Subject: walking load carrier for field trials

Hello,

Our field robotics group needs a low, many-legged walking carrier. It takes instruments and sample crates across yards, grass and gravel, where our wheeled carts dig in. We want 30 a year.

It carries 50 kg on a flat deck, with the load's centre of gravity up to 150 mm above it. Our load plates take M5 screws on a 40 mm grid. Loaded, it should walk at 0.5 m/s on the level, climb 10 degrees, turn on the spot and cross 10 mm door sills. One charge should last an hour. The battery must be 24 V to suit our chargers.

It passes doorways 950 mm wide and travels in a van bay, so keep it within 1,150 mm long with the legs in any position, and 600 mm high without load. Two people lift it, so 45 kg is the limit, empty. We need 100 mm of clearance under the body.

We supply two sensor types. The lidar is 103 mm across and 72 mm high, with one central 1/4-20 thread and two dowels 88.9 mm apart. It needs a free view forward. The depth camera is 90 x 25 x 25 mm, with two M3 threads 45 mm apart, and looks ahead.

People walk beside the machine. They must be able to stop it from behind and from one side. If power fails on a slope it must stay where it is, and we must still be able to move the legs afterwards. It works in dry weather, with dust and grit about.

A small machining and sheet-metal shop will build it. It cannot grind threads, and its gear hobber cannot cut throated wheels.

Regards,
Field Robotics Group

---

**1. What the ground asks of one foot**

I expect the machine to weigh about 51 kg and its guards 3.8 kg, so with the load it weighs 104.8 kg x 9.81 = 1,028 N. With four feet down, each bears about 257 N. In a turn the two sides drift through every phase, and one foot may bear 44% (estimate). With a shock factor of two that is about 900 N upward. Scrubbing at a friction of 1 adds 450 N sideways. These two loads size the legs.

**2. Sixteen simple legs, four motors**

Legs with three driven joints would step more freely, but four of them need twelve actuators, and knee motors must hold the load even at rest. I choose closed linkages, each driven by one turning crank.

In this linkage a foot stands for 90 degrees of crank angle, from 151 to 241. Two legs per drive would leave half of every turn without support. Four legs a quarter turn apart always leave one foot down. Four such modules give four standing feet, and running the two sides at different speeds steers.

The nearest foot stands about 180 mm fore or aft of the middle and 188 mm to the side. With the load's centre 150 mm above the deck, the common centre of gravity is about 430 mm up. A 10 degree slope shifts it 430 x tan 10 = 76 mm. The load sits 40 mm behind the middle, which adds 40 x 50/104.8 = 19 mm in a climb; the sum is still inside the feet.

**3. A foot that rolls**

The crank throw is 24.5 mm. The sole is an arc of 147 mm radius. During a stance the shank turns 29 degrees, which rolls the machine 74 mm; the linkage's own swing adds 19 mm. Four steps of 93 mm make 372 mm a turn, so 100 rpm gives 0.62 m/s.

Ground speed varies from 47 to 66 mm per radian of crank. At constant crank speed the body would surge, so the drivers vary the speed by an encoder on each module's centre shaft.

**4. One upright motor between two cranks**

The legs stand 82 mm to each side of a module's middle, so a lying motor would compete with them for room. An upright one rises beside the equipment box and ends 23 mm below the deck.

- A 4:1 planetary reducer drives a four-start worm, 6:1. A 52-tooth pinion then drives two 80-tooth crank gears: 4 x 6 x 80/52 = 36.9:1.
- The pinion turns both cranks the same way. A quarter turn is exactly 20 teeth.
- The motor gives 0.75 N m rated and 1.1 peak. At 75% efficiency the cranks get 20 and 30 N m.
- A 10 degree slope asks 1,028 x sin 10 x 0.059 m / 4 = 2.6 N m a module, on top of about 4 on the level (estimate). Turning on the spot asks 8 to 18 N m, depending on grip (estimate), and sets the motor size.
- The worm's lead angle is 20 degrees, so it does not lock itself. A spring-applied 0.6 N m brake on each motor holds 0.6 x 36.9 = 22 N m at the cranks. The slope asks about 10.5 N m of all four together.
- At peak the worm thrusts with 19.5 N m / 19.2 mm = 1,020 N. The bottom plate has screws abreast of the worm to lead this into the side plates.

Worm and wheel are bought as a matched pair, since the shop can grind no thread and cut no throat.

**5. Side load at the hips**

The hip is 256 mm above the floor, so 450 N sideways makes 115 N m there if the crank pin takes no share. Hip bushes 30 mm apart then see 115/0.030 + 450 = 4.3 kN, or 71 MPa on 10 x 6 mm; they stand 80. With the 26 mm fork of the other joints they would be 22 mm apart and see 95 MPa. The thigh is therefore 34 mm wide at the hip.

Every pivot pin clamps the middle eye with 8 kN between its shoulder and a hardened sleeve, and the fork turns on the two 10 mm journals. The sleeve presses on the eye with 8,000/35 = 229 MPa, close to the yield of 6061-T6. Hip hangers, couplers and shanks carry these eyes and are therefore 7075-T6; thighs and links are cut from the same metal.

At peak torque the crank pin carries 30/0.0245 = 1,220 N. Shafts and cranks are 42CrMo4.

**6. A frame that closes round the modules**

A welded frame would need straightening and machining after welding. I use 30 x 30 mm slotted aluminium rails, 900 x 820 mm overall. Each module's 12 mm top plate carries the hip hangers and ends in tongues, 7.8 mm thick, that enter the 8.2 mm rail slots. Modules slide in from the side, and the outer rail closes over them.

Bare legs could pinch a hand, so 1 mm aluminium sheet closes them off: leg covers on the rails above the modules, side guards on the outer rails, and end guards 530 mm from the middle, which leaves the feet 18 mm at full reach. The sheet ends 102 mm above the floor, and a rubber skirt hangs from it down to 30 mm. In front of and behind the box, a hole of 123 x 260 mm between the rails would still let a hand down to the inner legs, so a middle cover closes each. All this weighs about 3.8 kg.

**7. Deck, sensors and stopping**

The load screws to six M5 nuts in three bearers under the lid. They pass the weight to the box's side walls, and these to four posts on the inner rails. The lidar stands in front of the load, and the camera is on the front wall.

The 24 V, 20 Ah battery lies in the middle of the floor. Stop buttons on the rear and right walls each open two circuits: one drops the contactor, the other removes motor torque and closes the brakes. A rear button lifts the brakes while the drives stay dead. Without any power, a hexagon key in the motor shaft winds the legs through the brake.

Motor, Hall, brake and encoder cables pass under the box walls, above the rails. No cable crosses a leg joint.

**Making 30 a year**

- Rails and posts: sawn 6063-T6 profile, drilled or tapped where needed.
- Joining plates, floor, cover, bearers, hood and guards: laser-cut sheet, bent where needed.
- Case plates, worm housings and feet: milled 6061-T6. The two worm housing halves are alike.
- Leg bars and hangers: milled 7075-T6, 480 of each a year. Forging dies would lock link lengths that I may still want to adjust.
- Shafts, pins and sleeves: turned, with ground seats.
- Cranks: milled, with broached squares.
- Spur gears: hobbed and hardened 16MnCr5.
- Soles: moulded rubber, glued on.
- Skirts: cut from rubber sheet, glued on.
- Bought: motors, reducers, brakes, worm sets, bearings, seals, bushes, encoders, and all electronics but the control board. The buyer supplies lidar and camera.

**Assembly and service**

1. Press gears and bearings on the shafts. Set the crank gears with two 3 mm rigging pins, mesh the pinion, draw the pins and fit the second side plate.
2. Fit the worm, its housing, the reducer, brake and motor. Fill the grease, then fit the cranks.
3. Join the end, inner and cross rails, slide in the modules, and close with the outer rails.
4. Build each leg on the bench, screw its hanger under the top plate and clamp its crank pin. Then screw on the leg covers, the middle covers, the end guards and the side guards. A leg comes off the same way, with the side guard off; its hanger's screws are reached through holes in the leg cover.
5. Fit the equipped floor, battery and posts, then the cover. Its leads have enough slack to lift it 40 mm clear before unplugging.

**Check against the brief**

- 50 kg load: hip bushes 71 MPa against 80. At full side load the clamped faces on the hip pin open: they see 4.3 kN x 4 mm = 17 N m, and 8 kN keeps them shut only to about 15. Before release the pin must become thicker; then the whole leg is to be tested.
- M5 on a 40 mm grid: met at six points of the grid, 120 mm apart along and 240 mm across; the other holes have no nut.
- 0.5 m/s: 0.62 calculated; to be tested.
- 10 degrees, and turning on the spot: to be tested. On very grippy ground a turn uses 18 of the 20 N m rated.
- 10 mm sills: missed in part. The foot lifts 36 mm, but its path is flat at one end, and a sill lying there is struck. Before release the link lengths must be reworked until the foot rises clear of a sill at both ends; stride, torque, the gaps between feet and their room inside the end guards then have to be worked out again.
- Grass and gravel: not shown. How deep a 50 mm wide sole sinks under 450 N is to be measured on both.
- One hour: four modules at 4 N m and 10.5 rad/s take 168 W, or about 300 W with gears and motors at 75% each. Electronics and brakes add about 67 W. 480 Wh then last 1.3 h; to be tested.
- 24 V: met by the pack. Do the buyer's chargers suit lithium-ion cells and a 7 A limit?
- Doorway: met, 828 of 950 mm wide over the side guards' screws.
- Length: met, 1,062 of 1,150 mm over the end guards and their skirts; the feet at full reach, about 1,022 mm, stay inside.
- Height: met, 531 of 600 mm over the lidar.
- 45 kg: missed, about 51 kg, or 54.8 with the guards. Four modules weigh 8.8 kg each, the frame 6.3, the box 10. Sixteen legs and four geared drives are the price of constant support. Before release the box, with battery and electronics, must therefore be made to unplug and lift off in one piece. The guards unscrew after it, which leaves 4 x 8.8 + 6.3 = 41.5 kg for two people, to be weighed. Would separate lifts suit the buyer?
- 100 mm clearance: 102 mm under the guards and 115 under the grease nipple as drawn, but squeezed or worn soles can take the 2 mm, so the guards must end higher. The rubber skirt hangs down to 30 mm; does the buyer allow that?
- Sensor mounts and forward view: met, holes 88.9 and 45 mm apart, nothing as high ahead. A tall load hides the lidar's view to the rear.
- Stops behind and at one side: drawn, but 0.4 m up and 0.2 m inside the guards; they must be raised if a walker can't reach them in trials.
- Holding on a slope, and moving the legs without power: met by calculation, 22 N m a module against 2.6, and 0.6 N m at the key to slip the brake.
- Dry weather, dust and grit: gear cases are sealed, but leg joints are open, the box is perforated and the motors are vented. Box and motors need dust filters before release, and their heat worked out with them. Bush wear is to be tested.
- The shop's limits: met, with bought worm sets.
- 30 a year: shop hours for 2,400 leg parts are still to be worked out.

Two more weak spots remain. Feet on the same side of a module pass with only about 7 mm between them, and a hand or a toe pushed in under the skirt can still reach them. The gap needs working out with joint play, and the skirt an edge switch that stops the drives. The model does not yet show the changes named for release: it still has the old link lengths, hip pins and guards, no filters or edge switch, and a box that does not unplug and lift off in one piece.

design.py (build123d, millimetres) builds the pieces and their assembly, and ends with product, the parts list, where each made piece names the folder of its shop programs. Its other words: bodies: what moves as one, the first standing still; joins: how the copies of a body hold; joints: a tree, each at 0 in the pose drawn; loops: pins that close a linkage; couples: gears, screws, belts and cables; cables: drawn only; order: each copy with the way it comes from, and how far; show: about six seconds of the product at work; carries: the load of its use; yearly: how many are made in a year; spec: the ratings, loads, sizes and flows of such a product; drives: what moves each axis; tools: tool points with their payload; balances: it walks, flies, swims or balances. Part 1 of 4:

FILE: design.py
"""Sixteen-legged walking carrier: four leg modules in a frame of slotted rails, under a perforated equipment box."""

from math import acos, asin, atan, atan2, cos, degrees, hypot, pi, radians, sin, sqrt, tan

from build123d import *


UP = (Align.CENTER, Align.CENTER, Align.MIN)
DOWN = (Align.CENTER, Align.CENTER, Align.MAX)
BOTH = (1, -1)

# ---------------------------------------------------------------- frame
FRAME_L, FRAME_W = 900, 820
RAIL, RAIL_R, RAIL_CORE, RAIL_BORE = 30, 2, 12, 6.8  # profile 30 x 30, slot 8, 0.85 kg a metre
SLOT, SLOT_LIP, SLOT_ROOM, SLOT_WALL = 8.2, 2.2, 16.5, 5.4
RAIL_VOID, RAIL_VOID_R, RAIL_VOID_AT = 4.4, 1, 11.6
END_X, OUTER_Y = (FRAME_L - RAIL) / 2, (FRAME_W - RAIL) / 2
INNER_Y, CROSS_X, SAW_PLAY = 145, 61, 0.5
LONG_RAIL_L, CROSS_RAIL_L = FRAME_L - 2 * RAIL, OUTER_Y - INNER_Y - RAIL - SAW_PLAY
JOINER, JOINER_T, JOINER_HOLES = 88, 3, (30, 58)
CORNER_HOLES = [p for d in JOINER_HOLES for p in ((d, 0), (0, d))]
TEE_HOLES = [(s * JOINER_HOLES[0], 0) for s in BOTH] + [(0, d) for d in JOINER_HOLES]
CLEAR = {3: 3.4, 4: 4.5, 5: 5.5, 8: 8.5}
PITCH = {3: 0.5, 4: 0.7, 5: 0.8, 6: 1, 8: 1.25}
SINK = {3: 6.8, 4: 9}  # countersinks for ISO 10642
LEAD_IN = 0.3
PLUG_SQUEEZE = 0.4  # by which a rubber plug is larger than its hole

# ---------------------------------------------------------------- leg: O crank, A crank pin, H hip, K knee, B C D pivots
# A foot stands from crank angle 151 to 241, at 47 to 66 mm a radian, and swings back 36 above the floor.
THROW, HIP = 24.5, (62, 58)
AB, AC, BC = 76, 26.5, 73
HB, HK, BK = 56, 94, 40
CD, KD, KD_ANGLE = 63, 60, -122
PHASE, PHASE_STEP = 64, 90
LEFT_LEAD, REAR_LEAD = 180, 84  # by which these modules' cranks lead when it walks, so that the four standing feet form a rectangle about the middle
LEG_Y = 82
BAR_T, FORK_T, FORK_GAP, FORK_R = 14, 26, 15, 3
HANGER_WEB, HIP_T, HIP_GAP, HIP_SLOT, HIP_L, HIP_R = 22, 34, 23, (-15, 13.5), 20, 4  # the thigh is wider at the hip, where it takes the side load of a turn
EYE_R, FORK_EYE_R = 8.5, 9.5
# A pivot's nut clamps the eye between the pin's shoulder and a sleeve, with 8 kN (10 N m); the fork runs on the two journals
JOURNAL_D, PIN_HOLE, PIN_PLAY, EYE_LEAD_IN = 10, 6.5, 0.012, 0.2
PIN_HEAD_D, PIN_HEAD_H, PIN_THREAD, PIN_THREAD_L, PIN_KEY, KEY_DEPTH = 12, 4, 6, 8.5, 5, 3.5
HEAD_PLAY, SLEEVE_FLANGE, PIN_SHORT = 0.1, 1, 1  # the thread begins inside the sleeve, so that the nut bears on the sleeve alone
NUT_FLATS, NUT_H, NUT_CROWN = 10, 6, 1.2  # ISO 7042
BUSH_D, BUSH_L, BUSH_FLANGE_D, BUSH_FLANGE_T, BUSH_BORE = 12, 6, 15, 1, 10.05  # ISO 3547
JOURNAL_L = (FORK_T - BAR_T) / 2 + BUSH_FLANGE_T + HEAD_PLAY
CRANK_EYE_R, CRANK_EYE_L = 10.5, 23
BRONZE_D, BRONZE_L, BRONZE_FLANGE_D, BRONZE_FLANGE_T, BRONZE_BORE = 14, 9, 20, 1, 12  # ISO 3547, one from each end of the crank eye
# The crank pin is a hardened sleeve, let into the crank and clamped by an M8 of class 10.9 with 22 kN (30 N m)
CRANK_PIN_D, CRANK_PIN_BORE, CRANK_PIN_FLANGE, CRANK_PIN_SEAT, CRANK_PIN_PLAY, CRANK_BOLT = 11.98, 8.2, (15, 1.5), 6, 0.25, (8, 45)
WINDOW_R = 2.5
COUPLER_WINDOWS = [[(14, 0.5), (14, -12), (20, -21), (41.5, -12.5), (41.5, -3.5)], [(45, -3.5), (45, -11.5), (66, -6.5), (66, 1.5)]]
THIGH_SLOTS = [(27, 69), (79, 109)]
LINK_W, LINK_SLOTS = 14, [(-15, 21), (26, 37), (42, 78)]
SHANK_WINDOWS = [[(-12.5, -25), (-24, -42), (-9, -43)], [(-22, -49), (-14.5, -67), (-9, -50)], [(-5.5, -90), (-11, -110), (3, -101)],
                 [(5.5, -105), (-10, -119), (18, -121)], [(-11, -124), (5, -147), (9, -147), (20, -125.5)],
                 [(-17, -126), (-29, -140), (-9, -145)], [(26, -128), (23.5, -144.5), (43, -139)]]
SHANK_HOLE, SHANK_HOLE_D = (-9, -79), 4
ROLL_CENTRE, ROLL_R, FOOT_TILT = (1, -16), 147, 3
SOLE_T, FOOT_T, FOOT_W, FOOT_SPAN, ANKLE_SPAN = 2.5, 10, 50, 20, 18.5
FOOT_R = ROLL_R - SOLE_T - FOOT_T / 2
ANKLE_R = FOOT_R - FOOT_T / 2
FOOT_SLOTS, FOOT_SLOT_W, FOOT_SLOT_DEPTH = [(-17.5, -7), (-2, 2), (7, 17.5)], 6, 18
FOOT_SCREW_X, FOOT_SCREW_SEAT, FOOT_TAP, SOLE_HOLE_D = 12.5, ROLL_R - 4, 8.5, 10
HANGER_L, HANGER_W, HANGER_BAR, HANGER_H, HANGER_R = 48, 38, 10, 10, 6  # an H: the web carries the eye, each bar two screws and a dowel
HANGER_SCREW, HANGER_DOWEL_DEPTH = ((HANGER_L - HANGER_BAR) / 2, 13), 6.5

# ---------------------------------------------------------------- gear case, about its centre shaft: x outward, y across, z up
MODULE_X, MODULE_Y = 226, (OUTER_Y + INNER_Y) / 2
CRANK_X, MOTOR_X = 99, 28
CASE_Y, SIDE_T, CASE_Z = 44, 12, 69
SIDE_Y = CASE_Y - SIDE_T / 2
SIDE_EDGE, SIDE_R = [(127, -CASE_Z), (165, -27), (165, 38), (132, CASE_Z)], 3
RIB, RIM, POCKET_R, POCKET_FLOOR = 3, 4, 3, 1.2
RIB_NODE, RIB_FOOT, RIB_HEAD = (0, -36), (70, -CASE_Z), (55, CASE_Z)
TOP_SCREWS, COVER_SCREWS = (RIB_HEAD[0], 120), (-18, 28)
BOTTOM_SCREWS = (MOTOR_X, RIB_FOOT[0], 112)  # the first stand abreast of the worm, and lead its thrust from the bottom plate into the side plates
EDGE_TAP, TONGUE_TAP, DOWEL_D, DOWEL_L, DOWEL_DEPTH = 9.5, 9.5, 4, 12, 8
TOP_T, BOTTOM_T, COVER_T, COVER_SHORT = 12, 4, 1, 2
TONGUE_Y = (OUTER_Y - INNER_Y - RAIL_CORE) / 2
TONGUE_T, TONGUE_L, TONGUE_LEAD = 7.8, 11, 1  # milled to size for the rail's slot, whose upper lip rests on it
TONGUE_Z = TONGUE_T - SLOT / 2
TOP_EDGE, TOP_R = [(-134, 46), (-67, 72), (-58, TONGUE_Y), (-14, TONGUE_Y), (10, 77), (112, 77), (145, TONGUE_Y), (186, TONGUE_Y), (186, 38), (134, 38)], 6
WING_R, END_BEAM_X = 16, 120  # an end wing's root is solid, and a beam joins the two wings across the case
HIPS_X = [s * CRANK_X + HIP[0] for s in BOTH]
GROMMET_Y, GROMMET_D = 53, 12  # passes the encoder's plug
CRANK_BEARING, CENTRE_BEARING, WORM_BEARING = (15, 32, 9), (10, 22, 6), (20, 32, 7)  # 6002, 6900, 6804
CRANK_SEAL, CENTRE_SEAL = (15, 23, 3), (10, 26, 5)
SHOULDER_Y, CENTRE_LAND_D = CASE_Y - SIDE_T - 0.5, 18
END_PLAY = 0.1  # behind each outer ring of the level shafts
WORM_PLAY, SHIM_T = 0.05, 0.3  # set by one shim in the lower worm housing, chosen from 0.1 to 0.5
SEAT_SHORT = CASE_Y - SIDE_T - SHOULDER_Y - END_PLAY  # by which a side plate's seat is less deep than its bearing is wide
SEAT_OVER, SEAT_PLAY, GEAR_PRESS = 0.005, 0.012, 0.03  # inner rings are pressed on k5 journals; outer rings slide in H7 seats
CRANK_SEAT, CENTRE_SEAT, WORM_SEAT = (size[1] + SEAT_PLAY for size in (CRANK_BEARING, CENTRE_BEARING, WORM_BEARING))

# ---------------------------------------------------------------- gearing, 4 x 6 x 1.54 = 36.9 to 1
GEAR_MODULE, PINION_TEETH, GEAR_TEETH, GEAR_Y, GEAR_T, BACKLASH = 1.5, 52, 80, 20, 8, 0.12  # a quarter turn of the cranks is 20 teeth
GEAR_RIM, GEAR_HUB, SPOKE, SPOKES = 5.5, 6.5, 6, 5
# Two rigging pins, through a spoke of each crank gear into the side plate, hold the cranks a quarter turn apart while the pinion goes in
RIGGING_D, RIGGING_R, RIGGING_DEPTH = 3, 20, 6
CRANKSHAFT_D, CRANKSHAFT_COLLAR, GEAR_BORE, GEAR_KEY = 17, (19.5, 3), 17, (5, 10)
CENTRE_D, CENTRE_COLLAR, PINION_BORE, CENTRE_KEY = 13, (20, 9.5), 12, (4, 36)
KEYWAY_DEPTH, KEY_GRIP = {4: (2.5, 1.8), 5: (3, 2.3)}, 0.02  # DIN 6885: in the shaft, in the hub; the shaft's keyseat is P9
WORM_STARTS, WORM_MODULE, WHEEL_TEETH, WHEEL_T, WHEEL_HUB_D, WORM_BACKLASH = 4, 1.6, 24, 14, CENTRE_COLLAR[0], 0.2  # DIN 3975, form ZA, right hand
WORM_PITCH = pi * WORM_MODULE
WORM_LEAD, WHEEL_D = WORM_STARTS * WORM_PITCH, WHEEL_TEETH * WORM_MODULE
WORM_D = 2 * MOTOR_X - WHEEL_D
WORM_TIP_D, WORM_ROOT_D, WHEEL_TIP_D = WORM_D + 2 * WORM_MODULE, WORM_D - 2.5 * WORM_MODULE, WHEEL_D + 3 * WORM_MODULE
WORM_FLANK = 21
WORM_GAP = WORM_PITCH / 2 - 2.5 * WORM_MODULE * tan(radians(WORM_FLANK))
WORM_L, WORM_NECK_D, WORM_NECK_R, WORM_COLLAR, WORM_SEAT_Z = 24, 13.2, 1, (23, 3), 36
WORM_FOOT_Z = SHIM_T - WORM_PLAY - WORM_SEAT_Z
SOCKET_D, SOCKET_Z, SOCKET_DEPTH, SOCKET_R = 19.8, CASE_Z + TOP_T - 10, 22, 0.8
# Two like halves close round worm and wheel. They hold 40 cm3 of semi-fluid gear grease (NLGI 00), which covers the mesh, and lead its heat into the plates
HOUSING_D, HOUSING_NECK, HOUSING_BORE, HOUSING_SPIGOT, HOUSING_WALL, HOUSING_R = 38, (32, 46), 26, (30, 2), 2, 6.5
HOUSING_SCREW, HOUSING_TAP, HOUSING_RIB, HOUSING_DECK, HOUSING_JOINT = 20, 9.5, 9, 5, 0.05  # the joint leaves room for a bead of liquid gasket
WORM_ROOM, WHEEL_ROOM, WHEEL_ROOM_R = (33, WORM_SEAT_Z - 1), (49, 17, 23), 5.5
WHEEL_SEAL, WHEEL_SEAL_Y, SEAL_LIP, SEAL_PASSAGE = (CENTRE_COLLAR[0], 26, 4), 10.5, 1.5, 22
FILL_X, FILL_D, NIPPLE_THREAD = -9, 5, 6  # a passage leads from the nipple under the case, past the wheel, to the breather on top
ENCODER_D, ENCODER_T, ENCODER_EAR, ENCODER_SCREW, ENCODER_TAP, MAGNET = 36, 14, 4, (15, 19), 7.5, (8, 3)

# ---------------------------------------------------------------- crank: slit, and pinched on the shaft's square
CRANK_Y, CRANK_T, CRANK_HUB_R, CRANK_BOSS_R, SQUARE, SQUARE_PLAY, SHAFT_TAP = 45, 10, 14, 9, 11, 0.03, 12
SQUARE_CORNER = 2.5  # one corner is cut off, so that a crank goes on in one position only
SLIT, SLIT_END, RELIEF_D, PINCH_AT, PINCH_ROOM, END_WASHER = 1.5, 11, 4, (-9.5, 6), 7.5, (16, 2.5)
CRANK_EYE_Y = CRANK_EYE_L / 2 + BRONZE_FLANGE_T + CRANK_PIN_PLAY
CRANK_H = LEG_Y - CRANK_EYE_Y - CRANK_Y
CRANK_PIN_L = 2 * CRANK_EYE_Y + CRANK_PIN_SEAT
SHAFT_END = CRANK_Y + CRANK_T - 0.5

# ---------------------------------------------------------------- gearmotor, heights above the top plate
REDUCER, REDUCER_PCD, PILOT = 60, 70, (50, 3)  # 60 mm planetary reducer with square flange
REDUCER_BACK, BACK_PILOT, BACK_PCD = 9, (32, 2), 44  # its back cover, with four M4
OUTPUT_D, OUTPUT_L, OUTPUT_KEY = 14, 30, 5
FLANGE_T, RING_Z, ADAPTER_Z, MOTOR_PLATE_Z, MOTOR_PLATE_T = 8, 11, 45, 69, 5
ADAPTER_H, ADAPTER_CONE = MOTOR_PLATE_Z - ADAPTER_Z, 30
ADAPTER_BORE, ADAPTER_FLOOR, ADAPTER_PCD, ADAPTER_TAP, LEAD_NOTCH, MOTOR_PLATE_PILOT, PILOT_PLAY = 52, 3, 72, 10, (6, 7), 1.5, 0.02
MOTOR_Z = MOTOR_PLATE_Z + MOTOR_PLATE_T
MOTOR_D, MOTOR_BASE, MOTOR_H, MOTOR_SHAFT, MOTOR_PCD, MOTOR_VENTS, LEAD_Z = 63, 15, 83, 8, 30, 12, 8
MOTOR_PILOT, MOTOR_SHAFT_L, MOTOR_TAP = (18, 2), 35, 9
WINDING_KEY = (4, 5)  # without any power, a hexagon key in the shaft's end winds the legs through the brake, with 8 N
BRAKE_D, BRAKE_T, BRAKE_SCREW = 48, 12, 20.5
BRAKE_Z = MOTOR_PLATE_Z - BRAKE_T
COLLAR_D, COLLAR_T, CLAMP_AT, ACCESS_D = 24, 8, (-4, 7.5), 8  # the reducer's input clamp, and the hole that its key goes through
CLAMP_Z = BRAKE_Z - 0.5 - COLLAR_T / 2

# ---------------------------------------------------------------- box, heights above the rails
BOX_T, BOX_R, BOX_H, BOX_GAP, BOX_SEAM, BOX_PLAY = 1.5, 2, 173, 19, 0.8, 0.5
POST_X, POST_CAP, POST_TAP, POST_HEAD_ROOM = 280, 4, 22, 14
POST_H = BOX_H - BOX_T - POST_CAP  # the lid rests on the posts' caps
BOX_X, BOX_Y = POST_X + RAIL / 2 + BOX_PLAY + BOX_T, INNER_Y + RAIL / 2 + BOX_T
NOTCH_Y, NOTCH_Z, SKIRT_Z = 130, 50, 1
GRID, HOLE_D, HOLE_TOP, END_GRID, EDGE_HOLE_Y = 40, 5.5, BOX_H - 20, 44, 147
COLUMNS_X = [GRID * k for k in range(-7, 8)]
COLUMNS_Y = [-EDGE_HOLE_Y, *(GRID * k for k in range(-3, 4)), EDGE_HOLE_Y]
SIDE_ROWS = [HOLE_TOP - GRID * k for k in range(4)]
END_ROWS = [HOLE_TOP - END_GRID * k for k in range(4)]
BEARERS_X, BEARER_W, BEARER_H, BEARER_T, BEARER_TAB, BEARER_NUT_Y = (-2 * GRID, GRID, 4 * GRID), 40, 20, 1.5, (32, 27), 3 * GRID  # under the lid, for the payload
CLINCH = {4: (5.4, 7.9), 5: (6.4, 8.7)}  # shank, body
LIDAR_X, LIDAR_D, LIDAR_H, LIDAR_CAP, LIDAR_PEGS, LIDAR_TAP, LIDAR_SCREW_L = -200, 103, 72, 17, 88.9, 7.1, 7.9  # one 1/4-20 thread and two dowels
PORT_X, PORT_D = 120, 12
CAMERA, CAMERA_Z, CAMERA_SCREWS = (90, 25, 25), END_ROWS[1], 45  # two M3 threads, 45 apart
SWITCH_AT, SWITCH_D = (240, SIDE_ROWS[1]), 12
STOP_AT, SIDE_STOP_AT, STOP_D = (0, END_ROWS[1]), (-4 * GRID, SIDE_ROWS[1]), 22  # on the rear wall, and forward on the right wall
CHARGE_AT, CHARGE_D, ANTENNA_AT, ANTENNA_D = (-80, END_ROWS[1]), 16, (80, END_ROWS[2]), 12  # on the rear wall
RELEASE_AT, RELEASE_D = (GRID, END_ROWS[0]), 16  # on the rear wall; it lifts the brakes while it is held
FLOOR_T, FLOOR_X, FLOOR_Y, FLOOR_TABS, FLOOR_SCREWS = 2, 292, 128, [(-263, -107), (-15, 15), (107, 263)], (-245, -120, 120, 245)

# ---------------------------------------------------------------- equipment on the floor
BATTERY = (200, 140, 95)
STRAP_X, STRAP_W, STRAP_T, STRAP_R, STRAP_FOOT, STRAP_SCREW = 60, 25, 1.5, 1.5, 24, 86
PAD, PAD_SQUEEZE = (STRAP_W, 120, 6), 2
STRAP_Z = BATTERY[2] + PAD[2] - PAD_SQUEEZE
BUFFER_D, BUFFER_H, BUFFER_Y, BUFFER_SQUEEZE = 15, 15, 50, 0.3  # the battery's end stops
DRIVER, DRIVER_AT = (80, 60, 24), (170, 78)
DRIVER_PORTS = {"encoder": -28, "brake": -13, "motor": 3, "hall": 20}
CABLE_D = {"encoder": 4, "brake": 3, "motor": 7, "hall": 4}
SOCKET_H, PORT_Z, TIE_Y, TIE_BASE = 8, 8, 140, (12.5, 12.5, 3)
# name: size, place, sockets on top
DEVICES = {
    "Computer": ((70, 110, 45), (-250, -55), {"power": (20, -40), "serial": (20, -15), "usb": (-20, 35), "net": (20, 40)}),
    "Radio": ((60, 50, 25), (-250, 40), {"power": (18, -14), "net": (-18, -14), "lidar": (-18, 14), "antenna": (18, 14)}),
    "Lidar box": ((60, 44, 22), (-250, 100), {"power": (20, 12), "net": (-18, 10), "lidar": (2, -10)}),
    "Converter": ((70, 56, 28), (-165, 0), {"in": (27, 0), "computer": (-24, -18), "radio": (-24, 0), "lidar": (-24, 18)}),
    "Contactor": ((40, 60, 50), (135, 0), {"in": (0, 20), "out": (0, -20), "coil": (10, 0)}),
    "Main fuse": ((26, 70, 24), (190, 0), {"in": (0, 25), "out": (0, -25), "switch": (0, -8)}),
    "Fuse block": ((60, 100, 30), (252, -68), {"plus": (-18, 38), "minus": (18, 38), "board": (0, 38), "rail": (0, 20), "chopper": (-18, -42),
                                               **{k: (-18 + 36 * (k % 2), -2 - 20 * (k // 2)) for k in range(4)}}),
    "Brake chopper": ((80, 44, 25), (0, -100), {"rail": (26, -10)}),
}
BATTERY_PORTS = {"plus": (86, 45), "minus": (86, -45), "charge": (86, 0)}
BOARD, BOARD_AT, BOARD_HOLES, STANDOFF_H = (64, 124, 1.6), (252, 56), (27, 57), 8
BOARD_PORTS = {"in": (-20, 47), "switch": (-20, 35), "converter": (-20, 23), "coil": (-20, 1), "stop": (-20, -9), "side stop": (-20, -19), "release": (-20, -28),
               "rail": (-20, -47), "bus": (24, 29), "serial": (24, -14)}
SPACER_H, SPACER_STUD, SPACER_TAP, PLUG_H = 40, 6, 7, 12
HOOD, HOOD_T, HOOD_LIP = (BOARD[0] + 8, BOARD[1] + 8, 46), 1, 9  # keeps what falls through the lid's holes off the board

# ---------------------------------------------------------------- guards round the legs, whose feet reach 511 from the middle
GUARD_T, GUARD_X, GUARD_Z = 1, 530, 102
GUARD_TOP, GUARD_SHELF, GUARD_SCREWS = 8, 12.5, (-300, 0, 300)  # above and below the rails' middle, and along them
GUARD_FLANGE, GUARD_TIE = 15, (GUARD_X - 9, 180)  # an end guard's edges are folded back, and screwed to the side guards
GUARD_SKIRT = (1, 80, 8)  # thickness, height, and how much of it is glued to the guard
LEG_COVER_SCREWS = [(x, OUTER_Y - MODULE_Y) for x in (-230, 0, 230)] + [(s * END_X, 0) for s in BOTH]
LEG_COVER_TAB, LEG_COVER_HOLE = 20, (23, 78, 124)  # the hole passes gearmotor, breather and encoder cable; the top plate closes it from below
MIDDLE_COVER = [(62, 314), (121, 258), (147, 198)]  # lengths from the box toward the end rail, and widths, in steps round the tee plates
MIDDLE_COVER_SCREWS = [(330, INNER_Y), (330, -INNER_Y), (END_X, 0)]


# ================================================================ geometry
def polar(r, angle, about=(0, 0)):
    return about[0] + r * cos(radians(angle)), about[1] + r * sin(radians(angle))


def heading(a, b):
    return degrees(atan2(b[1] - a[1], b[0] - a[0]))


def meet(a, to_a, b, to_b, side):
    """The point at these distances from a and b, left (1) or right (-1) of the way from a to b."""
    d = hypot(b[0] - a[0], b[1] - a[1])
    return polar(to_a, heading(a, b) + side * degrees(acos((to_a**2 + d**2 - to_b**2) / (2 * to_a * d))), a)


def pivots(phase):
    """The leg's pivots about its crankshaft, at this crank angle."""
    a = polar(THROW, phase)
    b = meet(a, AB, HIP, HB, -1)
    c, k = meet(a, AC, b, BC, -1), meet(HIP, HK, b, BK, 1)
    return {"A": a, "B": b, "C": c, "D": meet(c, CD, k, KD, -1), "H": HIP, "K": k}


def sole_height(phase):
    p = pivots(phase)
    return polar(hypot(*ROLL_CENTRE), heading((0, 0), ROLL_CENTRE) + heading(p["K"], p["D"]) - KD_ANGLE, p["K"])[1] - ROLL_R


COUPLER_B, COUPLER_C = (AB, 0), meet((0, 0), AC, (AB, 0), BC, -1)
THIGH_K, THIGH_B = (HK, 0), meet((0, 0), HB, (HK, 0), BK, -1)
SHANK_D = polar(KD, KD_ANGLE)
FOOT_PLACE = Pos(*ROLL_CENTRE) * Rot(0, 0, FOOT_TILT)
SHAFT_Z = -min(sole_height(PHASE + k * PHASE_STEP) for k in range(4))
RAIL_Z = SHAFT_Z + CASE_Z + TONGUE_Z
DECK_Z = RAIL_Z + RAIL / 2
FLOOR_Z = DECK_Z + FLOOR_T
BOARD_TOP = DECK_Z + STANDOFF_H + BOARD[2]
TONGUES_X = [s * (MODULE_X + x) for s in BOTH for x in HIPS_X]
REDUCER_HOLES = [polar(REDUCER_PCD / 2, 45 + 90 * k) for k in range(4)]
ADAPTER_HOLES = [polar(ADAPTER_PCD / 2, 45 + 90 * k) for k in range(4)]
BACK_HOLES = [polar(BACK_PCD / 2, 45 + 90 * k) for k in range(4)]
MOTOR_HOLES = [polar(MOTOR_PCD / 2, 45 + 90 * k) for k in range(4)]
BRAKE_HOLES = [(0, s * BRAKE_SCREW) for s in BOTH]
HANGER_TAPS = [(d * HANGER_SCREW[0], s * HANGER_SCREW[1]) for d in BOTH for s in BOTH]
HANGER_PEGS = [(d * HANGER_SCREW[0], 0) for d in BOTH]
HANGER_HOLES, HANGER_DOWELS = ([(x + u, s * LEG_Y + v) for x in HIPS_X for s in BOTH for u, v in holes] for holes in (HANGER_TAPS, HANGER_PEGS))
TOP_HOLES = [(d * x, s * SIDE_Y) for x in TOP_SCREWS for d in BOTH for s in BOTH]
BOTTOM_HOLES = [(d * x, s * SIDE_Y) for x in BOTTOM_SCREWS for d in BOTH for s in BOTH]
DOWELS = [(0, s * SIDE_Y) for s in BOTH]
HOUSING_HOLES = [(MOTOR_X + s * HOUSING_SCREW, 0) for s in BOTH]
RIGGING_HOLES = [polar(RIGGING_R, 90 - s * PHASE_STEP / 2, (s * CRANK_X, 0)) for s in BOTH]
ENCODER_HOLES = [(s * ENCODER_SCREW[0], ENCODER_SCREW[1]) for s in BOTH]
GROMMET_HOLES = [(0, s * GROMMET_Y) for s in BOTH]
BUFFER_HOLES = [(sx * ((BATTERY[0] + BUFFER_D) / 2 - BUFFER_SQUEEZE), sy * BUFFER_Y) for sx in BOTH for sy in BOTH]
STRAP_HOLES = [(sx * STRAP_X, sy * STRAP_SCREW) for sx in BOTH for sy in BOTH]
BOARD_SCREWS = [(sx * BOARD_HOLES[0], sy * BOARD_HOLES[1]) for sx in BOTH for sy in BOTH]
FLOOR_HOLES = [(x, s * INNER_Y) for x in FLOOR_SCREWS for s in BOTH]


def feet_of(size):
    """The two tapped holes under a device, along its longer side."""
    return [(s * (size[0] / 2 - 10), 0) if size[0] > size[1] else (0, s * (size[1] / 2 - 10)) for s in BOTH]


DEVICE_HOLES = [(x + u, y + v) for size, (x, y), _ in DEVICES.values() for u, v in feet_of(size)]
DEVICE_HOLES += [(sx * DRIVER_AT[0] + u, sy * DRIVER_AT[1] + v) for sx in BOTH for sy in BOTH for u, v in feet_of(DRIVER)]


def anticlockwise(points):
    area = sum(a[0] * b[1] - a[1] * b[0] for a, b in zip(points, [*points[1:], points[0]]))
    return list(points) if area > 0 else list(points)[::-1]


def inset(points, by):
    """A convex polygon with each side moved in."""
    points = anticlockwise(points)
    kept = points
    for a, b in zip(points, [*points[1:], points[0]]):
        depth = lambda p: ((b[0] - a[0]) * (p[1] - a[1]) - (b[1] - a[1]) * (p[0] - a[0])) / hypot(b[0] - a[0], b[1] - a[1]) - by
        old, kept = kept, []
        for p, q in zip(old, [*old[1:], old[0]]):
            if depth(p) >= 0:
                kept.append(p)
            if depth(p) * depth(q) < 0:
                t = depth(p) / (depth(p) - depth(q))
                kept.append((p[0] + t * (q[0] - p[0]), p[1] + t * (q[1] - p[1])))
    return kept


def pockets(cells, rib, r, bosses=(), within=None):
    """One round-cornered pocket in each cell, clear of the ribs between them and of the bosses (x, y, radius)."""
    faces = []
    for cell in cells:
        with BuildSketch() as core:
            Polygon(*inset(cell, rib / 2 + r), align=None)
            if within:
                Polygon(*inset(within, RIM + r), align=None, mode=Mode.INTERSECT)
            for x, y, radius in bosses:
                with Locations((x, y)):
                    Circle(radius + r, mode=Mode.SUBTRACT)
        faces.append(Face(core.faces().sort_by(SortBy.AREA)[-1].outer_wire().offset_2d(r)))
    return Sketch([f if f.normal_at().Z > 0 else -f for f in faces])


def turned(points):
    """The half section (radius, z) of a round piece."""
    with BuildSketch(Plane.XZ) as sketch:
        Polygon(*anticlockwise(points), align=None)
    return sketch.sketch


def mouths(part, *diameters):
    """The round edges of these sizes on a piece's two outer faces."""
    box = part.bounding_box()
    return [e for e in part.edges().filter_by(GeomType.CIRCLE) if e.is_closed and any(abs(2 * e.radius - d) < 1e-3 for d in diameters)
            and min(abs(e.arc_center.Z - box.min.Z), abs(e.arc_center.Z - box.max.Z)) < 1e-3]


def involute_teeth(module, count, backlash):
    """A gear's section, 20 degrees, with a tooth on +x."""
    pitch_r, pressure = module * count / 2, radians(20)
    base_r, tip_r, root_r = pitch_r * cos(pressure), pitch_r + module, pitch_r - 1.25 * module
    roll = lambda r: tan(acos(min(base_r / r, 1))) - acos(min(base_r / r, 1))
    half = lambda r: degrees(pi / 2 / count - backlash / 2 / pitch_r + roll(pitch_r) - roll(r))
    radii = [root_r + (tip_r - root_r) * k / 5 for k in range(6)]
    edges = []
    for k in range(count):
        at, step = 360 * k / count, 360 / count
        rise, fall = [polar(r, at - half(r)) for r in radii], [polar(r, at + half(r)) for r in radii[::-1]]
        edges += [Edge.make_spline([Vector(p) for p in rise]), Edge.make_three_point_arc(rise[-1], polar(tip_r, at), fall[0]),
                  Edge.make_spline([Vector(p) for p in fall]), Edge.make_three_point_arc(fall[-1], polar(root_r, at + step / 2), polar(root_r, at + step - half(root_r)))]
    return Face(Wire(edges))


def keyed_bore(bore, key):
    with BuildSketch() as sketch:
        Circle(bore / 2)
        Rectangle(bore / 2 + KEYWAY_DEPTH[key][1], key, align=(Align.MIN, Align.CENTER))
    return sketch.sketch


# ================================================================ frame
def rail_outline():
    """The rail's section: (x, y) of one slotted side, turned four times."""
    half, floor = RAIL / 2, RAIL_CORE / 2
    flank = [(half, SLOT / 2), (half - SLOT_LIP, SLOT / 2), (half - SLOT_LIP, SLOT_ROOM / 2), (half - SLOT_WALL, SLOT_ROOM / 2), (floor, SLOT_ROOM / 2 - (half - SLOT_WALL - floor))]
    side = [(x, -y) for x, y in flank] + flank[::-1]
    return [polar(hypot(x, y), heading((0, 0), (x, y)) + 90 * k) for k in range(4) for x, y in [*side, (half, half)]]


def rail_section():
    with BuildSketch() as sketch:
        Polygon(*rail_outline(), align=None)
        fillet([v for v in sketch.vertices() if min(abs(v.X), abs(v.Y)) > RAIL / 2 - 0.01], RAIL_R)
        Circle(RAIL_BORE / 2, mode=Mode.SUBTRACT)
        with GridLocations(2 * RAIL_VOID_AT, 2 * RAIL_VOID_AT, 2, 2):
            RectangleRounded(RAIL_VOID, RAIL_VOID, RAIL_VOID_R, mode=Mode.SUBTRACT)
    return sketch.sketch


def rail(length, across=(), upright=()):
    with BuildPart() as part:
        extrude(Plane.YZ * rail_section(), length / 2, both=True)
        for x in across:  # screws into the modules' tongues
            with Locations((x, 0, 0)):
                Cylinder(CLEAR[4] / 2, RAIL, rotation=(90, 0, 0), mode=Mode.SUBTRACT)
        for x in upright:  # screws into the posts
            with Locations((x, 0, 0)):
                Cylinder(CLEAR[8] / 2, RAIL, mode=Mode.SUBTRACT)
            with Locations((x, 0, -RAIL_CORE / 2)):
                Cylinder(POST_HEAD_ROOM / 2, RAIL, align=DOWN, mode=Mode.SUBTRACT)
    return part.part


def make_end_rail():
    return rail(FRAME_W)


def make_outer_rail():
    return rail(LONG_RAIL_L, TONGUES_X)


def make_inner_rail():
    return rail(LONG_RAIL_L, TONGUES_X, (POST_X, -POST_X))


def make_cross_rail():
    return rail(CROSS_RAIL_L)


def make_post():
    with BuildPart() as part:
        extrude(rail_section(), POST_H)
        Cylinder(8 / 2, POST_TAP, align=UP, mode=Mode.SUBTRACT)  # M8
    return part.part


def joiner(bar_from, holes):
    with BuildPart() as part:
        with BuildSketch() as sketch:
            with Locations((bar_from, 0)):
                Rectangle(JOINER, RAIL, align=(Align.MIN, Align.CENTER))
            with Locations((0, -RAIL / 2)):
                Rectangle(RAIL, JOINER, align=(Align.CENTER, Align.MIN))
            fillet(sketch.vertices(), 1.5)
            with Locations(*holes):
                Circle(CLEAR[5] / 2, mode=Mode.SUBTRACT)
        extrude(amount=JOINER_T)
    return part.part


def make_corner_plate():
    return joiner(-RAIL / 2, CORNER_HOLES)


def make_tee_plate():
    return joiner(-JOINER / 2, TEE_HOLES)


# ================================================================ leg
def eye_bore(thickness):
    """A pin's reamed hole, with a lead-in at each end."""
    r, face = PIN_HOLE / 2, thickness / 2
    half = [(r, face - EYE_LEAD_IN), (r + EYE_LEAD_IN, face), (0, face)]
    with BuildPart() as bore:
        revolve(turned(half + [(x, -z) for x, z in half[::-1]]), Axis.Z)
    return bore.part


def make_coupler():
    b, c = COUPLER_B, COUPLER_C
    with BuildPart() as part:
        with BuildSketch():
            with BuildLine():
                back = heading((0, 0), c) - 90 + degrees(atan((CRANK_EYE_R - EYE_R) / AC))
                ThreePointArc(polar(CRANK_EYE_R, 62), polar(CRANK_EYE_R, 150), polar(CRANK_EYE_R, back))
                Line(polar(CRANK_EYE_R, back), polar(EYE_R, back, c))
                ThreePointArc(polar(EYE_R, back, c), polar(EYE_R, -110, c), polar(EYE_R, -55, c))
                ThreePointArc(polar(EYE_R, -55, c), (44, -15.5), polar(EYE_R, -86, b))
                ThreePointArc(polar(EYE_R, -86, b), polar(EYE_R, 10, b), polar(EYE_R, 116, b))
                ThreePointArc(polar(EYE_R, 116, b), (39, 0), polar(CRANK_EYE_R, 62))
            make_face()
            add(pockets(COUPLER_WINDOWS, 0, WINDOW_R), mode=Mode.SUBTRACT)
        extrude(amount=BAR_T / 2, both=True)
        Cylinder(CRANK_EYE_R, CRANK_EYE_L)
        Hole(BRONZE_D / 2)
        chamfer(mouths(part.part, BRONZE_D), LEAD_IN)
        with Locations(b, c):
            add(eye_bore(BAR_T), mode=Mode.SUBTRACT)
    return part.part


def fork_slots(slots, gap=FORK_GAP):
    """The gaps between a fork's two cheeks, seen from its edge."""
    with BuildSketch(Plane.XZ) as sketch:
        for x0, x1 in slots:
            with Locations(((x0 + x1) / 2, 0)):
                RectangleRounded(x1 - x0, gap, FORK_R)
    return sketch.sketch


def make_thigh():
    with BuildPart() as part:
        with BuildSketch() as sketch:
            for a, b in (((0, 0), THIGH_B), (THIGH_B, THIGH_K)):
                SlotCenterPoint(((a[0] + b[0]) / 2, (a[1] + b[1]) / 2), b, 2 * FORK_EYE_R)
            fillet(sketch.vertices().sort_by_distance((THIGH_B[0], 0))[0], 30)
            with Locations((0, 0), THIGH_B, THIGH_K):
                Circle(BUSH_D / 2, mode=Mode.SUBTRACT)
        extrude(amount=HIP_T / 2, both=True)
        with BuildSketch(Plane.XZ):  # narrower below the hip
            with Locations((HIP_L, FORK_T), (HIP_L, -FORK_T)):
                RectangleRounded(HK, FORK_T, HIP_R, align=(Align.MIN, Align.CENTER))
        extrude(amount=30, both=True, mode=Mode.SUBTRACT)
        chamfer([e for e in part.edges().filter_by(GeomType.CIRCLE) if abs(2 * e.radius - BUSH_D) < 1e-3], LEAD_IN)
        extrude(fork_slots([HIP_SLOT], HIP_GAP), 30, both=True, mode=Mode.SUBTRACT)
        extrude(fork_slots(THIGH_SLOTS), 30, both=True, mode=Mode.SUBTRACT)
    return part.part


def make_link():
    with BuildPart() as part:
        with BuildSketch() as sketch:
            with Locations((0, 0), (CD, 0)):
                Circle(FORK_EYE_R)
            Rectangle(CD, LINK_W, align=(Align.MIN, Align.CENTER))
            fillet([v for v in sketch.vertices() if abs(abs(v.Y) - LINK_W / 2) < 0.01], 15)
            with Locations((0, 0), (CD, 0)):
                Circle(BUSH_D / 2, mode=Mode.SUBTRACT)
        extrude(amount=FORK_T / 2, both=True)
        chamfer(mouths(part.part, BUSH_D), LEAD_IN)
        extrude(fork_slots(LINK_SLOTS), 30, both=True, mode=Mode.SUBTRACT)
    return part.part


def make_shank():
    ankle = lambda angle, r=ANKLE_R: polar(r, FOOT_TILT - 90 + angle, ROLL_CENTRE)
    with BuildPart() as part:
        with BuildSketch():
            with BuildLine():
                ThreePointArc(polar(EYE_R, -20), polar(EYE_R, 80), polar(EYE_R, 172))
                ThreePointArc(polar(EYE_R, 172), (-17, -24), polar(EYE_R, 132, SHANK_D))
                ThreePointArc(polar(EYE_R, 132, SHANK_D), polar(EYE_R, 190, SHANK_D), polar(EYE_R, 245, SHANK_D))
                ThreePointArc(polar(EYE_R, 245, SHANK_D), (-23.5, -70), (-17.5, -91))
                ThreePointArc((-17.5, -91), (-20.5, -120), ankle(-ANKLE_SPAN, ANKLE_R - 3))
                Line(ankle(-ANKLE_SPAN, ANKLE_R - 3), ankle(-ANKLE_SPAN))
                ThreePointArc(ankle(-ANKLE_SPAN), ankle(0), ankle(ANKLE_SPAN))
                Line(ankle(ANKLE_SPAN), ankle(ANKLE_SPAN, ANKLE_R - 3))
                ThreePointArc(ankle(ANKLE_SPAN, ANKLE_R - 3), (22.5, -117), (4.5, -84))
                ThreePointArc((4.5, -84), (0.5, -45), polar(EYE_R, -20))
            make_face()
            with Locations(SHANK_HOLE):
                Circle(SHANK_HOLE_D / 2, mode=Mode.SUBTRACT)
            add(pockets(SHANK_WINDOWS, 0, WINDOW_R), mode=Mode.SUBTRACT)
        extrude(amount=BAR_T / 2, both=True)
        with Locations((0, 0), SHANK_D):
            add(eye_bore(BAR_T), mode=Mode.SUBTRACT)
        with Locations(*[FOOT_PLACE * Pos(s * FOOT_SCREW_X, -ANKLE_R, 0) * Rot(-90, 0, 0) for s in BOTH]):  # M4 for the foot
            Cylinder(4 / 2, FOOT_TAP, align=UP, mode=Mode.SUBTRACT)
    return part.part


def arc_slot(a0, a1, width):
    """A slot along the foot's middle line, about the centre that it rolls on."""
    with BuildSketch() as sketch:
        SlotArc(Edge.make_three_point_arc(*(polar(FOOT_R, a - 90) for a in (a0, (a0 + a1) / 2, a1))), width)
    return sketch.sketch


def make_foot():
    with BuildPart() as part:
        extrude(arc_slot(-FOOT_SPAN, FOOT_SPAN, FOOT_T), FOOT_W / 2, both=True)
        for s in BOTH:
            for a0, a1 in FOOT_SLOTS:
                extrude(Pos(0, 0, s * FOOT_W / 2) * arc_slot(a0, a1, FOOT_SLOT_W), FOOT_SLOT_DEPTH, dir=(0, 0, -s), mode=Mode.SUBTRACT)
        with Locations(*[Pos(s * FOOT_SCREW_X, -FOOT_SCREW_SEAT - 2, 0) * Rot(90, 0, 0) for s in BOTH]):
            CounterSinkHole(CLEAR[4] / 2, SINK[4] / 2 + 2, FOOT_T + 4, 90)
    return part.part


def make_sole():
    with BuildPart() as part:
        with BuildSketch():
            add(arc_slot(-FOOT_SPAN, FOOT_SPAN, FOOT_T + 2 * SOLE_T))
            add(arc_slot(-FOOT_SPAN, FOOT_SPAN, FOOT_T), mode=Mode.SUBTRACT)
            Polygon((0, 0), polar(FOOT_R, -90 - FOOT_SPAN - 0.6), (0, -FOOT_R), polar(FOOT_R, -90 + FOOT_SPAN + 0.6), align=None, mode=Mode.SUBTRACT)
        extrude(amount=FOOT_W / 2, both=True)
        with Locations(*[Pos(s * FOOT_SCREW_X, -ROLL_R, 0) * Rot(90, 0, 0) for s in BOTH]):  # way to the foot's screws
            Hole(SOLE_HOLE_D / 2)
    return part.part


def make_hanger():
    top = CASE_Z - HIP[1]
    with BuildPart() as part:
        with BuildSketch() as sketch:
            with Locations((0, top)):
                Rectangle(HANGER_L, HANGER_H, align=(Align.CENTER, Align.MAX))
            Circle(EYE_R)
            fillet([v for v in sketch.vertices() if abs(v.Y - top + HANGER_H) < 0.01 and abs(v.X) < EYE_R], HANGER_R)
        extrude(amount=HANGER_W / 2, both=True)
        with Locations((0, 0, HANGER_WEB), (0, 0, -HANGER_WEB)):  # room for the thigh's cheeks
            Box(HANGER_L - 2 * HANGER_BAR, HANGER_L, HANGER_WEB, mode=Mode.SUBTRACT)
        add(eye_bore(HANGER_WEB), mode=Mode.SUBTRACT)
        for holes, d, depth in ((HANGER_TAPS, 4, None), (HANGER_PEGS, DOWEL_D, HANGER_DOWEL_DEPTH)):
            with Locations(*[Pos(x, top, z) * Rot(-90, 0, 0) for x, z in holes]):
                Hole(d / 2, depth)
    return part.part


def pin_profile(eye):
    """Head, journal and shoulder, the shank that fits an eye of this length and the sleeve, and an M6 end."""
    head, r, shank = PIN_HEAD_D / 2, JOURNAL_D / 2, (PIN_HOLE - PIN_PLAY) / 2
    end = PIN_SHORT - 2 * JOURNAL_L - eye - SLEEVE_FLANGE
    tip, core = end - PIN_THREAD_L, PIN_THREAD / 2 - 0.65
    return [(0, PIN_HEAD_H), (head - 0.8, PIN_HEAD_H), (head, PIN_HEAD_H - 0.8), (head, 0), (r, 0), (r, -JOURNAL_L), (shank, -JOURNAL_L), (shank, end + 2.5),
            (PIN_THREAD / 2, end + 2), (PIN_THREAD / 2, tip + 0.65), (core, tip), (0, tip)]


def headed_pin(eye):
    with BuildPart() as part:
        revolve(turned(pin_profile(eye)), Axis.Z)
        with BuildSketch(Plane.XY.offset(PIN_HEAD_H)):
            RegularPolygon(PIN_KEY / 2, 6, major_radius=False)
        extrude(amount=-KEY_DEPTH, mode=Mode.SUBTRACT)
        with Locations((0, 0, PIN_HEAD_H)):
            Hole(PIN_KEY / 2, PIN_HEAD_H + 3)
    return part.part


def make_pivot_pin():
    return headed_pin(BAR_T)


def make_hip_pin():
    return headed_pin(HANGER_WEB)


def sleeve_profile(d, bore, length, flange_d, flange_t):
    """The flange stands on z = 0; the free end of the journal and the mouth of the bore there have a lead-in."""
    r, hole, lead = d / 2, bore / 2, EYE_LEAD_IN
    return [(hole, flange_t), (flange_d / 2, flange_t), (flange_d / 2, 0), (r, 0), (r, lead - length), (r - lead, -length), (hole + lead, -length), (hole, lead - length)]


PIVOT_SLEEVE = (JOURNAL_D, PIN_HOLE, JOURNAL_L, PIN_HEAD_D, SLEEVE_FLANGE)
CRANK_PIN = (CRANK_PIN_D, CRANK_PIN_BORE, CRANK_PIN_L, *CRANK_PIN_FLANGE)


def make_pivot_sleeve():
    with BuildPart() as part:
        revolve(turned(sleeve_profile(*PIVOT_SLEEVE)), Axis.Z)
    return part.part


def make_crank_pin():
    with BuildPart() as part:
        revolve(turned(sleeve_profile(*CRANK_PIN)), Axis.Z)
    return part.part


def keyed_square(side, hand=1):
    """A square less one corner."""
    a, b = side / 2, side / 2 - SQUARE_CORNER
    return anticlockwise([(hand * x, y) for x, y in ((a, -a), (a, b), (b, a), (-a, a), (-a, -a))])


def make_crank():
    with BuildPart() as part:
        with BuildSketch():
            with BuildLine():
                lean = degrees(acos((CRANK_HUB_R - CRANK_BOSS_R) / THROW))
                ThreePointArc(polar(CRANK_HUB_R, lean), (-CRANK_HUB_R, 0), polar(CRANK_HUB_R, -lean))
                ThreePointArc(polar(CRANK_BOSS_R, -lean, (THROW, 0)), (THROW + CRANK_BOSS_R, 0), polar(CRANK_BOSS_R, lean, (THROW, 0)))
                for s in BOTH:
                    Line(polar(CRANK_HUB_R, s * lean), polar(CRANK_BOSS_R, s * lean, (THROW, 0)))
            make_face()
            Polygon(*keyed_square(SQUARE), align=None, mode=Mode.SUBTRACT)
            with Locations((SLIT_END, 0)):
                Circle(RELIEF_D / 2, mode=Mode.SUBTRACT)
                Rectangle(SLIT_END + CRANK_HUB_R + 1, SLIT, align=(Align.MAX, Align.CENTER), mode=Mode.SUBTRACT)
        extrude(amount=CRANK_T)
        with Locations(Pos(*PINCH_AT, CRANK_T / 2) * Rot(-90, 0, 0)):  # M4 across the slit
            Hole(4 / 2)
            Cylinder(CLEAR[4] / 2, PINCH_AT[1], align=DOWN, mode=Mode.SUBTRACT)
            Cylinder(PINCH_ROOM / 2, CRANK_HUB_R, align=UP, mode=Mode.SUBTRACT)
        with BuildSketch(Plane.XY.offset(CRANK_T)):
            with Locations((THROW, 0)):
                Circle(CRANK_BOSS_R)
        extrude(amount=CRANK_H - CRANK_T)
        with Locations((THROW, 0, CRANK_H)):
            CounterBoreHole(CRANK_BOLT[0] / 2, BRONZE_BORE / 2, CRANK_PIN_SEAT)
            CounterSinkHole(CRANK_BOLT[0] / 2, BRONZE_BORE / 2 + LEAD_IN, CRANK_PIN_SEAT, 90)
    return part.part


# ================================================================ gear case
SIDE_OUTLINE = SIDE_EDGE + [(-x, z) for x, z in SIDE_EDGE[::-1]]
# x, z and the way into the plate of each tapped hole in a side plate's edge
SIDE_TAPS = [(s * x, CASE_Z, -90) for s in BOTH for x in TOP_SCREWS] + [(s * x, -CASE_Z, 90) for s in BOTH for x in BOTTOM_SCREWS]
SIDE_TAPS += [(s * SIDE_EDGE[1][0], z, 90 + 90 * s) for s in BOTH for z in COVER_SCREWS]
SIDE_DOWELS = [(0, s * CASE_Z, -90 * s) for s in BOTH]


def side_pockets():
    hub, middle = (CRANK_X, 0), (0, 0)
    half = [[middle, RIB_NODE, hub], [RIB_NODE, RIB_FOOT, hub], [hub, RIB_FOOT, *SIDE_EDGE[:2]],
            [hub, *SIDE_EDGE[1:]], [hub, SIDE_EDGE[3], RIB_HEAD], [middle, hub, RIB_HEAD], [middle, RIB_HEAD, (0, CASE_Z)]]
    on_rib = RIB_NODE[1] + (RIB_FOOT[1] - RIB_NODE[1]) * MOTOR_X / RIB_FOOT[0]
    half += [[RIB_NODE, (0, -CASE_Z), (MOTOR_X, -CASE_Z), (MOTOR_X, on_rib)], [(MOTOR_X, on_rib), (MOTOR_X, -CASE_Z), RIB_FOOT]]  # parted by the boss of the worm's screw
    bosses = [(0, 0, CENTRE_SEAL[1] / 2 + 3), (*RIB_NODE, 7), *((s * CRANK_X, 0, CRANK_BEARING[1] / 2 + 4) for s in BOTH), *((*p, 4) for p in ENCODER_HOLES + RIGGING_HOLES)]
    bosses += [(*polar(7, way, (x, z)), 7) for x, z, way in SIDE_TAPS + SIDE_DOWELS]
    return pockets([[(s * x, z) for x, z in cell] for cell in half for s in BOTH], RIB, POCKET_R, bosses, SIDE_OUTLINE)

def make_side_plate():
    """Its inner face lies on z = 0."""
    with BuildPart() as part:
        with BuildSketch() as sketch:
            Polygon(*SIDE_OUTLINE, align=None)
            fillet([v for v in sketch.vertices() if abs(v.Y) < CASE_Z - 1], SIDE_R)
        extrude(amount=SIDE_T)
        extrude(Pos(0, 0, POCKET_FLOOR) * side_pockets(), SIDE_T, mode=Mode.SUBTRACT)
        with Locations((CRANK_X, 0), (-CRANK_X, 0)):
            Cylinder(CRANK_SEAL[1] / 2, SIDE_T, align=UP, mode=Mode.SUBTRACT)
            Cylinder(CRANK_SEAT / 2, CRANK_BEARING[2] - SEAT_SHORT, align=UP, mode=Mode.SUBTRACT)
        Cylinder(CENTRE_SEAT / 2, CENTRE_BEARING[2] - SEAT_SHORT, align=UP, mode=Mode.SUBTRACT)
        with Locations((0, 0, SIDE_T)):
            CounterBoreHole(CENTRE_LAND_D / 2, CENTRE_SEAL[1] / 2, CENTRE_SEAL[2])
        chamfer(mouths(part.part, CRANK_SEAL[1], CRANK_SEAT, CENTRE_SEAT, CENTRE_SEAL[1]), LEAD_IN)
        with Locations(*[(x, z, SIDE_T) for x, z in ENCODER_HOLES]):  # M3
            Hole(3 / 2, ENCODER_TAP)
        with Locations(*RIGGING_HOLES):
            Cylinder(RIGGING_D / 2, RIGGING_DEPTH, align=UP, mode=Mode.SUBTRACT)
        for holes, d, depth in ((SIDE_TAPS, 4, EDGE_TAP), (SIDE_DOWELS, DOWEL_D, DOWEL_DEPTH)):
            with Locations(*[Pos(x, z, SIDE_T / 2) * Rot(0, 0, way) * Rot(0, 90, 0) for x, z, way in holes]):
                Cylinder(d / 2, depth, align=UP, mode=Mode.SUBTRACT)
    return part.part


def top_pockets():
    """The pockets of the top plate, and its two windows."""
    y, edge, tongue = SIDE_Y, 75, TONGUE_Y - TONGUE_L
    braced = lambda a, b, c, d: [[(a, c), (a, d), (b, d)], [(a, c), (b, d), (b, c)]]
    # a beam runs over each bar of a hanger, from the tongue to the side plate, and on across the case
    outside, inside, (outer, inner) = (HANGER_L - RIB) / 2, (HANGER_L + RIB) / 2 - HANGER_BAR, HIPS_X
    x0 = inner + outside
    middle = braced(-132, inner - outside, -y, y) + braced(inner - inside - 2, -4, y, -y) + braced(56, END_BEAM_X, -y, y)
    wing = [[(x0 + 6, y), (x0 + 6, edge), (55, edge)], [(x0 + 24, y), (x0 + 24, 48), (55, 73), (55, y)], [(55, y), (55, edge), (112, edge)], [(55, y), (112, edge), (112, y)],
            [(x0, edge), (x0, 114), (8, edge)], [(119, edge + 3), (outer - outside - 1, 104), (outer - outside - 1, edge + 3)], [(outer - 14, y + 2), (outer + outside, 62), (outer + outside, y + 2)],
            [(inner - inside + 2, y + 8), (inner - inside, LEG_Y), (inner + inside, LEG_Y), (inner + inside - 2, y + 8)]]
    wing += [[(x - inside, y0), (x - inside, tongue), (x + inside, tongue), (x + inside, y0)] for x, y0 in ((inner, LEG_Y), (outer, LEG_Y - 4))]
    window = [(-130, y + 4), (inner - outside - 5, 70), (inner - outside - 12, y + 4)]
    bosses = [(*p, 6) for p in TOP_HOLES + DOWELS + [(FILL_X, 0)]] + [(*p, GROMMET_D / 2 + 2) for p in GROMMET_HOLES]
    mirrored = lambda cells: [[(x, s * y) for x, y in cell] for cell in cells for s in BOTH]
    return pockets(middle + mirrored(wing), RIB, POCKET_R, bosses), pockets(mirrored([window]), RIB, POCKET_R, bosses)


def make_top_plate():
    blind, through = top_pockets()
    with BuildPart() as part:
        with BuildSketch() as sketch:
            Polygon(*anticlockwise(TOP_EDGE + [(x, -y) for x, y in TOP_EDGE[::-1]]), align=None)
            at_root = lambda v: abs(v.X - TOP_EDGE[-1][0]) < 0.01
            fillet([v for v in sketch.vertices() if not at_root(v)], TOP_R)
            fillet([v for v in sketch.vertices() if at_root(v)], WING_R)
        extrude(amount=TOP_T)
        extrude(Pos(0, 0, POCKET_FLOOR) * blind, TOP_T, mode=Mode.SUBTRACT)
        extrude(through, TOP_T, mode=Mode.SUBTRACT)
        tongue = [(TONGUE_Y - TONGUE_L, TOP_T), (TONGUE_Y - TONGUE_L, TONGUE_T), (TONGUE_Y - TONGUE_LEAD, TONGUE_T), (TONGUE_Y, TONGUE_T - TONGUE_LEAD), (TONGUE_Y, TOP_T)]
        with BuildSketch(Plane.YZ):
            for s in BOTH:
                Polygon(*anticlockwise([(s * y, z) for y, z in tongue]), align=None)
        extrude(amount=MODULE_X, both=True, mode=Mode.SUBTRACT)
        with Locations((MOTOR_X, 0, TOP_T)):
            CounterBoreHole(HOUSING_SPIGOT[0] / 2, PILOT[0] / 2, TOP_T - HOUSING_DECK)
            with Locations(*REDUCER_HOLES):  # M5
                Hole(5 / 2)
        chamfer(mouths(part.part, PILOT[0]), LEAD_IN)
        with Locations(*[(x, y, HOUSING_DECK) for x, y in HOUSING_HOLES]):
            CounterSinkHole(CLEAR[4] / 2, SINK[4] / 2, counter_sink_angle=90)
        for holes, d in ((TOP_HOLES + HANGER_HOLES, CLEAR[4]), (DOWELS + HANGER_DOWELS, DOWEL_D), (GROMMET_HOLES, GROMMET_D), ([(FILL_X, 0)], NIPPLE_THREAD)):
            with Locations(*holes):
                Hole(d / 2)
        with Locations(*[Pos(x, s * TONGUE_Y, TONGUE_Z) * Rot(90 * s, 0, 0) for x in HIPS_X for s in BOTH]):  # M4
            Cylinder(4 / 2, TONGUE_TAP, align=UP, mode=Mode.SUBTRACT)
    return part.part


def bottom_pockets():
    return pockets([[(x0, -SIDE_Y + 6), (x1, -SIDE_Y + 6), (x1, SIDE_Y - 6), (x0, SIDE_Y - 6)] for x0, x1 in ((-123, -68), (-68, -13), (52, 123))], RIB, 6)


def make_bottom_plate():
    with BuildPart() as part:
        with BuildSketch():
            RectangleRounded(2 * SIDE_EDGE[0][0], 2 * CASE_Y, 2)
        extrude(amount=-BOTTOM_T)
        extrude(bottom_pockets(), POCKET_FLOOR - BOTTOM_T, mode=Mode.SUBTRACT)
        with Locations((MOTOR_X, 0, 0)):
            Hole(HOUSING_SPIGOT[0] / 2, HOUSING_SPIGOT[1] + 0.5)
        chamfer(mouths(part.part, HOUSING_SPIGOT[0]), LEAD_IN)
        for holes, d in ((BOTTOM_HOLES + HOUSING_HOLES, CLEAR[4]), (DOWELS, DOWEL_D), ([(FILL_X, 0)], NIPPLE_THREAD)):
            with Locations(*holes):
                Hole(d / 2)
    return part.part


def cover_line():
    """The inner face of an end cover, from its lower to its upper edge."""
    a, b, c, d = SIDE_EDGE
    return [polar(0.3, heading(a, b), a), b, c, polar(COVER_SHORT, heading(d, c), d)]


def make_end_cover():
    with BuildPart() as part:
        with BuildSketch(Plane.XZ):
            with BuildLine():
                FilletPolyline(*cover_line(), radius=SIDE_R)
                offset(amount=COVER_T, side=Side.RIGHT)
            make_face()
        extrude(amount=CASE_Y, both=True)
        with Locations(*[Pos(SIDE_EDGE[1][0] + COVER_T, s * SIDE_Y, z) * Rot(0, 90, 0) for s in BOTH for z in COVER_SCREWS]):
            Hole(CLEAR[4] / 2, COVER_T)
    return part.part


HOUSING_BLOCK = (WHEEL_ROOM[0] + 2 * HOUSING_WALL, 2 * (WHEEL_SEAL_Y + WHEEL_SEAL[2] + SEAL_LIP), WHEEL_ROOM[2] + HOUSING_WALL)
WORM_SEAT_FLOOR = WORM_SEAT_Z + WORM_BEARING[2] + WORM_PLAY


def housing_section(d, round_the_wheel=False):
    """A column round the worm, with a lug for one screw and a rib for the other and the passage."""
    lug, lean = (HOUSING_SCREW, 0), degrees(acos((d - HOUSING_RIB) / 2 / HOUSING_SCREW))
    with BuildSketch() as sketch:
        with BuildLine():
            ThreePointArc(polar(d / 2, lean), (-d / 2, 0), polar(d / 2, -lean))
            ThreePointArc(*(polar(HOUSING_RIB / 2, a, lug) for a in (-lean, 0, lean)))
            for s in BOTH:
                Line(polar(d / 2, s * lean), polar(HOUSING_RIB / 2, s * lean, lug))
        make_face()
        with Locations((-MOTOR_X, 0)):
            if round_the_wheel:
                RectangleRounded(*HOUSING_BLOCK[:2], HOUSING_R)
            else:
                SlotCenterPoint((0, 0), (FILL_X, 0), HOUSING_RIB)
                Rectangle(MOTOR_X, HOUSING_RIB, align=(Align.MIN, Align.CENTER))
        fillet([v for v in sketch.vertices() if abs(hypot(v.X, v.Y) - d / 2) < 0.01 and v.X < 0 and abs(v.Y) > 0.01], HOUSING_R)
    return sketch.sketch
